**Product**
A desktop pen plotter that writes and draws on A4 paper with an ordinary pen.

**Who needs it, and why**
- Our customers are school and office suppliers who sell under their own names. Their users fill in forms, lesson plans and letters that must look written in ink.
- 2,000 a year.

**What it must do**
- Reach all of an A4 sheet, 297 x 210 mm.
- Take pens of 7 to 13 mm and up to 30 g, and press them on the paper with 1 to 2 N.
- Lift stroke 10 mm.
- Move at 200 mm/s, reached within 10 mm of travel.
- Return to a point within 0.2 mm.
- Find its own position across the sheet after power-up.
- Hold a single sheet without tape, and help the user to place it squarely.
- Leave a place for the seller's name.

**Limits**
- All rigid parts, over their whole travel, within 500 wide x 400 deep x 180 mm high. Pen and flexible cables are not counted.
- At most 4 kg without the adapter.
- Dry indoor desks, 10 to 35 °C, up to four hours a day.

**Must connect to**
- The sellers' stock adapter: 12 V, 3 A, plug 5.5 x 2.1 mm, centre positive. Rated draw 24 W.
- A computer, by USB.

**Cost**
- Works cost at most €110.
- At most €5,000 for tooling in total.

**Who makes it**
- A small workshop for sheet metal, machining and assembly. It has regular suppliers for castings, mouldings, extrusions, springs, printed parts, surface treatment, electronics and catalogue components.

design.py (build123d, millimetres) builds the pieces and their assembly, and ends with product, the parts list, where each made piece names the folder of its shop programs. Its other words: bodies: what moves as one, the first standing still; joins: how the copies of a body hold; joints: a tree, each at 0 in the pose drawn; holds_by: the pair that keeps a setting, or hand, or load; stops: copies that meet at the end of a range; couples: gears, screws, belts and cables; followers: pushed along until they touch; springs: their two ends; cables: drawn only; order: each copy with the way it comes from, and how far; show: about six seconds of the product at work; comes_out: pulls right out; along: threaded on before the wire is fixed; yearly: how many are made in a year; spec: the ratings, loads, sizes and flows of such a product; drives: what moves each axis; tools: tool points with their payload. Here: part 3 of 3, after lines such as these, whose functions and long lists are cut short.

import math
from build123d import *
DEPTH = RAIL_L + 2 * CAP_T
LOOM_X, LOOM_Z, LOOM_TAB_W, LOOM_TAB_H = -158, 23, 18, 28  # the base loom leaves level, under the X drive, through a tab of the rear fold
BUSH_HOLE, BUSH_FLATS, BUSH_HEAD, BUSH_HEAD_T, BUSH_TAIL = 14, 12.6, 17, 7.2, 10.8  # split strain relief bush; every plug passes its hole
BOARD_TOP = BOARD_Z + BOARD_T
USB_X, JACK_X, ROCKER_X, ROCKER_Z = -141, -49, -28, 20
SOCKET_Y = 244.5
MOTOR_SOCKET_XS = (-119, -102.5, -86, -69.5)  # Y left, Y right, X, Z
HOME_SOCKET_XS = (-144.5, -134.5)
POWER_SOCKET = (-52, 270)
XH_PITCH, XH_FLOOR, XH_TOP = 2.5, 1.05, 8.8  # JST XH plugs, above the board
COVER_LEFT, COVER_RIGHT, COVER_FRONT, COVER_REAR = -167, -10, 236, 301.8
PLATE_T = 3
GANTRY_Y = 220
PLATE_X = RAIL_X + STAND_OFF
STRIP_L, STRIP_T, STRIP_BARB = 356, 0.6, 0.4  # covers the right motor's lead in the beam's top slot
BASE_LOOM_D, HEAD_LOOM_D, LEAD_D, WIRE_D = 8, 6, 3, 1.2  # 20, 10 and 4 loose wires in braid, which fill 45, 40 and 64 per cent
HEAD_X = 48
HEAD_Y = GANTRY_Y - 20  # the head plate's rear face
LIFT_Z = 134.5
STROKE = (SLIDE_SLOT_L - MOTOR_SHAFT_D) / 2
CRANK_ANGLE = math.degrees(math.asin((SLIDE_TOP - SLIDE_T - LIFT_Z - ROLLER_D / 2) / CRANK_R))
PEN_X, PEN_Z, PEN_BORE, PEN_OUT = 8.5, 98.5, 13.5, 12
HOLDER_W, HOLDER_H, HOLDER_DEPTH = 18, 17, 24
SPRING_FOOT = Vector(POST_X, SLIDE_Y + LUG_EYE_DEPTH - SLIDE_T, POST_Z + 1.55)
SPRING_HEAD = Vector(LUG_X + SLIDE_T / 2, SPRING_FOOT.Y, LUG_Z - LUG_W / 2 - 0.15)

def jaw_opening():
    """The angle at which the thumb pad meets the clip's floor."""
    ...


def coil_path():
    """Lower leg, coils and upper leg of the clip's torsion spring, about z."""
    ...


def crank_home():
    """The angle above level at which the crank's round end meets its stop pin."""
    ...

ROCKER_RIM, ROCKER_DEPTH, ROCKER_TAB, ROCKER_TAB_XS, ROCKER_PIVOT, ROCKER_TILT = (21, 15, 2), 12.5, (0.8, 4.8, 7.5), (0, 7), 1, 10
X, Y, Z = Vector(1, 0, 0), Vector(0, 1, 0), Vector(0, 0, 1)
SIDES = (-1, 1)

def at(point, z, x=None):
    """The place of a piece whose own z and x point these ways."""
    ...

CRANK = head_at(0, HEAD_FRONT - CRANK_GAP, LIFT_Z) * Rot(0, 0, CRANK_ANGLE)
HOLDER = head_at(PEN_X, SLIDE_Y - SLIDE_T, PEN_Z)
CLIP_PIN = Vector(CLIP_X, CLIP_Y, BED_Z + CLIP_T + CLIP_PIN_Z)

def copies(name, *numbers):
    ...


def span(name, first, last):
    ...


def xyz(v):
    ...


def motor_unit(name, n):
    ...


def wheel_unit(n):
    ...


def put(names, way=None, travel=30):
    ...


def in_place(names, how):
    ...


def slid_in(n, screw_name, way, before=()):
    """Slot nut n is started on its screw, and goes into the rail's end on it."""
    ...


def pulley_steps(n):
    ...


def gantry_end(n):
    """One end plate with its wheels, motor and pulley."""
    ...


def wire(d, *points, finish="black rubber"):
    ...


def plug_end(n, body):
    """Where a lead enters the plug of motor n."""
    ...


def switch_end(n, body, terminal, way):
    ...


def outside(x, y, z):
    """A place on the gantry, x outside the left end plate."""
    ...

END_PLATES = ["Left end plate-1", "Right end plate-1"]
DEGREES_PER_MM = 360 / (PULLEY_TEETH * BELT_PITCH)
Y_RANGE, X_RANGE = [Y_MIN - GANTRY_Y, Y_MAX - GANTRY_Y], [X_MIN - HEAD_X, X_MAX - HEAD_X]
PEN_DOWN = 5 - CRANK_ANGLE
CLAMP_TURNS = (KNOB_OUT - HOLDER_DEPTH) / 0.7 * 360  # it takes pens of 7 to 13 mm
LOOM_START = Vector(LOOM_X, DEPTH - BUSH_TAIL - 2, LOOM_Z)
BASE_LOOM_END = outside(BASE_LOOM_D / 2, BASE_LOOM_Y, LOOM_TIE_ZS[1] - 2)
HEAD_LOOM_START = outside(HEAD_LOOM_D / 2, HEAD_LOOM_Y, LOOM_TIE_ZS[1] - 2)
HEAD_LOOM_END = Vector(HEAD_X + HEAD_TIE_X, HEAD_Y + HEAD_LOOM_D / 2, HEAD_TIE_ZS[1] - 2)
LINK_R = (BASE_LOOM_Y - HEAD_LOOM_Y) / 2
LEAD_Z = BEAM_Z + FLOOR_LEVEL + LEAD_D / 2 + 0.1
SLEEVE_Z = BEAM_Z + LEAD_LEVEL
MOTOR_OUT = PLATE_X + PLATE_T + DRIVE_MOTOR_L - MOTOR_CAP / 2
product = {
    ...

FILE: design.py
    "stops": [
        {"joint": "Y", "at": Y_RANGE[0], "between": [END_PLATES[0], "Y stop screw-2"]},
        {"joint": "Y", "at": Y_RANGE[1], "between": [END_PLATES[0], "Y striker screw-1"]},
        {"joint": "X", "at": X_RANGE[0], "between": ["Carriage plate-1", "X striker screw, thread lock-1"]},
        {"joint": "X", "at": X_RANGE[1], "between": ["V-wheel-10", END_PLATES[1]]},
        # GRBL is built to home X and Y only. At the start, with the pen off the sheet, the crank is turned blind against its pin, with 6 N;
        # the 7 degrees by which it may then be out lie in its idle travel below the slide, and change the height by 0.1 mm when it stands upright to lift.
        {"joint": "pen lift", "at": crank_home() - CRANK_ANGLE, "between": ["Crank-1", "Crank stop pin-1"]},
        *[{"joint": "Z", "at": s * STROKE, "between": ["Pen slide-1", "Lift motor rotor-1"]} for s in SIDES],
        {"joint": "pen clamp", "at": CLAMP_TURNS, "between": ["Thumb screw-1", "Pen holder-1"]},
        *[{"joint": "clip", "at": angle, "between": ["Clip jaw-1", "Clip base-1"]} for angle in (0, jaw_opening())],
    ],
    "couples": [
        *[{"follows": f"rotor {n}", "drive": "Y", "ratio": DEGREES_PER_MM, "between": [f"Pulley-{n}", f"Y belt-{n}"], "belt": f"Y belt bight-{n}"} for n in (1, 2)],
        {"follows": "rotor 3", "drive": "X", "ratio": DEGREES_PER_MM, "between": ["Pulley-3", "X belt-1"], "belt": "X belt bight-1"},
        *[{"follows": f"wheel {n}", "drive": "Y" if n <= 6 else "X", "between": [f"V-wheel-{n}", f"Side rail-{(n + 2) // 3}" if n <= 6 else "Beam-1"], "friction": True} for n in range(1, 11)],
    ],
    "followers": [
        {"joint": "Z", "between": ["Pen slide-1", "Roller outer ring-1"], "toward": -1},
        {"joint": "Y home", "between": ["Home switch lever-1", "Y striker screw-1"], "toward": -1},
        {"joint": "X home", "between": ["Home switch lever-2", "X striker screw, thread lock-1"], "toward": -1},
    ],
    "springs": [
        {"copy": "Pen spring-1", "from": ["carriage", xyz(SPRING_FOOT + X * HEAD_X)], "to": ["pen slide", xyz(SPRING_HEAD + X * HEAD_X)]},
        {"copy": "Clip spring-1", "from": ["base", xyz((at(CLIP_PIN, -Y) * Pos(coil_path()[0])).position)], "to": ["clip jaw", xyz((at(CLIP_PIN, -Y) * Pos(coil_path()[2])).position)]},
    ],
    # The drivers are set to 0.7 A: 0.16 N m at a standstill and 0.1 N m running, on a pitch radius of 6.37 mm; the lift motor gives 0.09 and 0.06 N m.
    "drives": [
        *[{"joint": "Y", "by": [f"Drive motor stator-{n}", f"Drive motor rotor-{n}"], "rated": 15, "peak": 25, "speed": 200} for n in (1, 2)],
        {"joint": "X", "by": ["Drive motor stator-3", "Drive motor rotor-3"], "rated": 15, "peak": 25, "speed": 200},
        {"joint": "pen lift", "by": ["Lift motor stator-1", "Lift motor rotor-1"], "rated": 0.06, "peak": 0.09, "speed": 1200},
    ],
    "tools": [{"on": "Pen holder-1", "at": xyz((HOLDER * Pos(0, -HOLDER_H / 2, PEN_OUT)).position), "payload_kg": 0.03}],
    # Supply: 12 V, 3 A from an outside adapter through jack J1, the 2.5 A fuse F1, the power switch on socket J2 (it cuts all drives) and diode D1.
    # Logic: 5 V, 0.1 A from USB, or from the Nano's regulator behind diode D4, which keeps USB off the motor rail.
    # Left Y motor: driver A2, socket J3, base loom, left lead. Right Y motor: A3, J4, base loom, lead in the beam's top slot, one winding crossed.
    # X motor: A4, J5, both looms, X lead. Lift motor: A5, J6, both looms, lift lead. Each driver bears 1 A a phase without a fan.
    # Y home switch: input D10, J7, base loom. X home switch: input D9, J8, both looms. There are no brakes, encoders or fans.
    # Both looms are one harness, made and tested with its plugs and switches on; the head loom's ten wires pass from one to the other in a loop outside the left plate.
    # The base loom (20 wires) is 400 long and needs 350 with the gantry at the front; the head loom is 420 and needs 390 with the head at the right. Both loops lean to the rear
    "cables": [
        wire(BASE_LOOM_D, ("base", LOOM_START, Y), ("base", (LOOM_X, DEPTH + BUSH_HEAD_T, LOOM_Z), Y), ("base", (-173, 358, 18), (-0.35, 1, 0)), ("base", (-190, 411, 60), (-0.2, 0.1, 1)), ("gantry", (-198, 385, 122), (-0.05, -1, 1)),
             ("gantry", (-195, 298, 159), (0, -1, -0.05)), ("gantry", BASE_LOOM_END + Z * 18, (-0.05, 0, -1)), ("gantry", BASE_LOOM_END, -Z)),
        wire(HEAD_LOOM_D, ("gantry", HEAD_LOOM_START, Z), ("gantry", HEAD_LOOM_START + Z * 22, (0.03, 0, 1)), ("gantry", (-182, 248, 179), (0.3, 0.45, 1)), ("carriage", (HEAD_X - 166, 312, 227), (1, 0.2, 0.02)), ("carriage", (HEAD_X - 80, 257, 189), (1, -1, -0.55)),
             ("carriage", HEAD_LOOM_END + Z * 21, (0.1, 0, -1)), ("carriage", HEAD_LOOM_END, -Z)),
        *[wire(d, ("gantry", BASE_LOOM_END - X * dx, -Z), ("gantry", (BASE_LOOM_END + HEAD_LOOM_START) / 2 - (dx, 0, r), -Y), ("gantry", HEAD_LOOM_START - X * dx, Z))
          for d, dx, r in ((LEAD_D, -1.4, LINK_R), (LEAD_D, 1.6, LINK_R), (WIRE_D, -0.5, LINK_R - 2), (WIRE_D, 0.7, LINK_R - 2))],
        wire(LEAD_D, ("gantry", BASE_LOOM_END, -Z), ("gantry", outside(16, 43, 77), (-0.7, 0.1, -0.8)), plug_end(1, "gantry")),
        wire(LEAD_D, ("gantry", BASE_LOOM_END, -Z), ("gantry", outside(10, 28, 89), (-0.3, -1, 0.1)), ("gantry", outside(13, 11, 98), (0, -1, 0.3)), ("gantry", outside(2, 0, SLEEVE_Z), X), ("gantry", (-PLATE_X, GANTRY_Y, SLEEVE_Z), X),
             ("gantry", (-STRIP_L / 2, GANTRY_Y, LEAD_Z), X), ("gantry", (STRIP_L / 2, GANTRY_Y, LEAD_Z), X), ("gantry", (PLATE_X, GANTRY_Y, SLEEVE_Z), X), ("gantry", (PLATE_X + PLATE_T + 2, GANTRY_Y, SLEEVE_Z), X),
             ("gantry", (PLATE_X + 14, GANTRY_Y + 8, 106), (0, 1, 0.7)), ("gantry", (PLATE_X + 15, GANTRY_Y + 27, 104), (0.1, 1, -0.8)), ("gantry", (MOTOR_OUT - 4, GANTRY_Y + 42, 77), (0.3, 0, -1)), plug_end(2, "gantry")),
        wire(LEAD_D, ("carriage", HEAD_LOOM_END, -Z), ("carriage", HEAD_LOOM_END + (-7, 9, -10), (-0.4, 1, 0)), ("carriage", (HEAD_X - 38, GANTRY_Y + 24, 127), (0, 1, 0.3)), plug_end(3, "carriage")),
        wire(LEAD_D, ("carriage", HEAD_LOOM_END, -Z), ("carriage", HEAD_LOOM_END + (-5, 7, -8), (-0.6, 1, 0)), ("carriage", (HEAD_X - 38, HEAD_Y + 17, LIFT_Z - 6), (0, 0.4, 1)), plug_end(4, "carriage")),
        *[wire(WIRE_D, ("gantry", BASE_LOOM_END, -Z), ("gantry", outside(4 + 0.7 * k, 36, 55), -Z), ("gantry", outside(5 + 0.7 * k, 22, 39), (0, -1, -0.2)), ("gantry", outside(5 - k, 9, 28), -Z), switch_end(1, "gantry", k, (1, 0.5, -1))) for k in SIDES],
        *[wire(WIRE_D, ("carriage", HEAD_LOOM_END, -Z), switch_end(2, "carriage", k, -Z)) for k in SIDES],
        *[wire(LEAD_D, ("base", (x, SOCKET_Y, BOARD_TOP + XH_TOP), Z), ("base", (x - 12, SOCKET_Y + 1.5 - 2 * n, 34), -X), ("base", (-140, SOCKET_Y + 1.5 - 2 * n, 33 - n), -X),
               ("base", (LOOM_X + 2 - 1.5 * n, SOCKET_Y + 24, 27 - n), Y), ("base", LOOM_START, Y)) for n, x in enumerate(MOTOR_SOCKET_XS)],
        *[wire(2 * WIRE_D, ("base", (x, SOCKET_Y, BOARD_TOP + XH_TOP), Z), ("base", (x - 7, SOCKET_Y + 3, 30), (-1, 0.4, 0)), ("base", (LOOM_X + 2, SOCKET_Y + 26, 23), Y), ("base", LOOM_START, Y)) for x in HOME_SOCKET_XS],
        *[wire(1.6, ("base", (POWER_SOCKET[0], POWER_SOCKET[1] - k * XH_PITCH / 2, BOARD_TOP + XH_TOP), Z), ("base", (ROCKER_X + x - 7, 264 - k, 28), (1, 0, -0.5)), ("base", (ROCKER_X + x, COVER_REAR - ROCKER_DEPTH - ROCKER_TAB[2], ROCKER_Z), Y), finish="red plastic")
          for k, x in zip(SIDES, ROCKER_TAB_XS)],
    ],
    # The harness is laid before its cover strip, ties and bush. Shims are chosen from the measured gauge; eccentrics and belts are set last.
    # Each rail slides on over its three nuts, flush with its front cap's seat. The crank is set on a feeler gauge. The motors' plugs and the switches come on the harness
    "order": [
        put("Bed-1"),
        put(span("Clinch standoff", 1, 4), Z, 35),
        put(["Clip base-1", "Clip spring-1", "Clip jaw-1", "Clip pin-1"], Z),
        put(copies("Clip rivet", 1, 2), Z),
        put(["Ruled mat-1", "Nameplate-1"], Z),
        in_place(["Scale filler-1"], "poured"),
        *[step for n, s in enumerate(SIDES, 1) for step in (put(span("Bed screw", 3 * n - 2, 3 * n), X * -s, 15), put(span("Slot nut", 3 * n - 2, 3 * n), X * s, 15), put(f"Side rail-{n}", -Y, DEPTH))],
        {"group": "gantry", "steps": [
            put("Beam-1"),
            put("Slot cover strip-1", Z, 10),
            {"group": "carriage", "steps": [
                put("Carriage plate-1"),
                put(motor_unit("Drive motor", 3), Z, 40),
                put(span("Motor screw", 9, 12), -Z),
                *pulley_steps(3),
                *[step for n in range(7, 11) for step in (
                    {"group": f"axle {n}", "steps": [*([put(f"Front axle screw, thread lock-{n - 6}"), put(f"Wheel shim-{n + 4}", Z)] if n < 9 else [put(f"Rear axle screw-{n - 8}")]),
                                                     put(wheel_unit(n), Z), put(f"Wheel shim-{n}", Z), put(f"Wheel spacer-{n - 2}" if n < 9 else f"Eccentric spacer-{n - 6}", Z)]},
                    put(f"@axle {n}", -Z))],
                put(copies("Axle washer", 1, 2), Z),
                put(copies("Axle nut", 7, 8), Z),
                put(["Home switch-2", "Home switch lever-2"], Z),
                put(copies("Switch screw", 3, 4), Z),
                put("Head bracket-1", Z),
                put(copies("Bracket screw", 1, 2), Z),
                {"group": "head", "steps": [put("Head plate-1"), put("Crank stop pin-1", -Y), put(motor_unit("Lift motor", 1), Y), put(span("Lift motor screw", 1, 4), -Y)]},
                put("@head", -Y, 50),
                put(span("Head screw", 1, 4), -Y),
                put(["Guide rail-1", "Guide block-1"], -Y),
                put(copies("Guide screw", 1, 2), -Y),
                {"group": "crank", "steps": [put("Crank-1"), put(["Roller inner ring-1", "Roller outer ring-1"], -Y), put("Roller screw, thread lock-1", -Y)]},
                put("@crank", -Y),
                put("Crank set screw, thread lock-1", -CRANK.x_axis.direction, 4),
                {"group": "post", "steps": [put("Spring post-1"), put("Spring post nut-1", Y)]},
                put("@post", -Y),
                put("Pen slide-1", -Y),
                put(span("Slide washer", 1, 4), -Y),
                put(span("Slide screw, thread lock", 1, 4), -Y),
                put("Pen spring-1", -X),
                put("Pen holder-1", -Y),
                put(copies("Holder screw, thread lock", 1, 2), -Y),
                put("Thumb screw-1", -Y)]},
            put("@carriage", X, 200),
            *[step for n, s in enumerate(SIDES, 1) for step in (gantry_end(n), put(f"@gantry end {n}", X * s, 40), put(f"Beam screw-{n}", X * s, 40))],
            in_place(["X belt-1", "X belt bight-1"], "threaded"),
            {"put": copies("Belt crimp", 1, 2), "along": "X belt-1"}]},
        put("@gantry", Y, 180),
        *[in_place([f"Y belt-{n}", f"Y belt bight-{n}"], "threaded") for n in (1, 2)],
        *[step for n in range(1, 5) for step in slid_in(6 + n, f"Foot screw, thread lock-{n}", Y * (-1) ** n, [f"Foot-{n}", f"Foot washer-{n}"])],
        *[step for n in (1, 2) for step in slid_in(10 + n, f"Belt clamp screw, thread lock-{n}", -Y) + slid_in(12 + n, f"Belt set screw, thread lock-{n}", Y) + slid_in(14 + n, f"Y stop screw-{n}", -Y)],
        *slid_in(17, "Y stop screw-3", Y),
        *slid_in(18, "Y striker screw-1", Y),
        put(copies("Rail cap", 1, 2), -Y),
        put(copies("Rail cap", 3, 4), Y),
        put("Strain relief bush-1", Y),
        {"group": "controller", "steps": [put("Controller board-1"), put(span("Motor lead plug", 1, 4) + span("Switch lead plug", 1, 3), Z, 12)]},
        put("@controller", -Z, 40),
        put(span("Board pillar", 1, 4), -Z),
        {"group": "cover", "steps": [put("Controller cover-1"), put(["Power switch-1", "Power switch rocker-1"], Y)]},
        put("@cover", -Z, 40),
        put(span("Cover screw", 1, 4), -Z),
        in_place(copies("Lead sleeve", 1, 2), "threaded"),
        in_place([f"{tie}-{n}" for tie in ("Base loom tie", "Head loom tie", "Head tie") for n in (1, 2)], "tied"),
        *[put([f"Paper holder-{n}", f"Magnet-{n}"], Z, 8) for n in range(1, 5)],
    ],
    "show": [
        {"move": {"X": -110, "Y": -130}, "seconds": 1.1},
        {"move": {"pen lift": PEN_DOWN}, "seconds": 0.3},
        {"move": {"Y": -30}, "seconds": 0.7},
        {"move": {"X": -20, "Y": -130}, "seconds": 0.8},
        {"move": {"Y": -30}, "seconds": 0.7},
        {"move": {"pen lift": 0}, "seconds": 0.3},
        {"move": {"X": -110, "Y": -145}, "seconds": 0.8},
        {"move": {"pen lift": PEN_DOWN}, "seconds": 0.3},
        {"move": {"X": 70}, "seconds": 1.1},
        {"move": {"pen lift": 0}, "seconds": 0.3},
        {"move": {"X": 0, "Y": 0}, "seconds": 0.9},
    ],
    "spec": {"grams": 3200, "size": [448, 311, 156], "volts": 12, "watts": 24,
             "work": [{"drive": "pen lift", "by": "motor", "out": "Z", "travel": 10, "newtons": 2, "rated": 60}]},
}
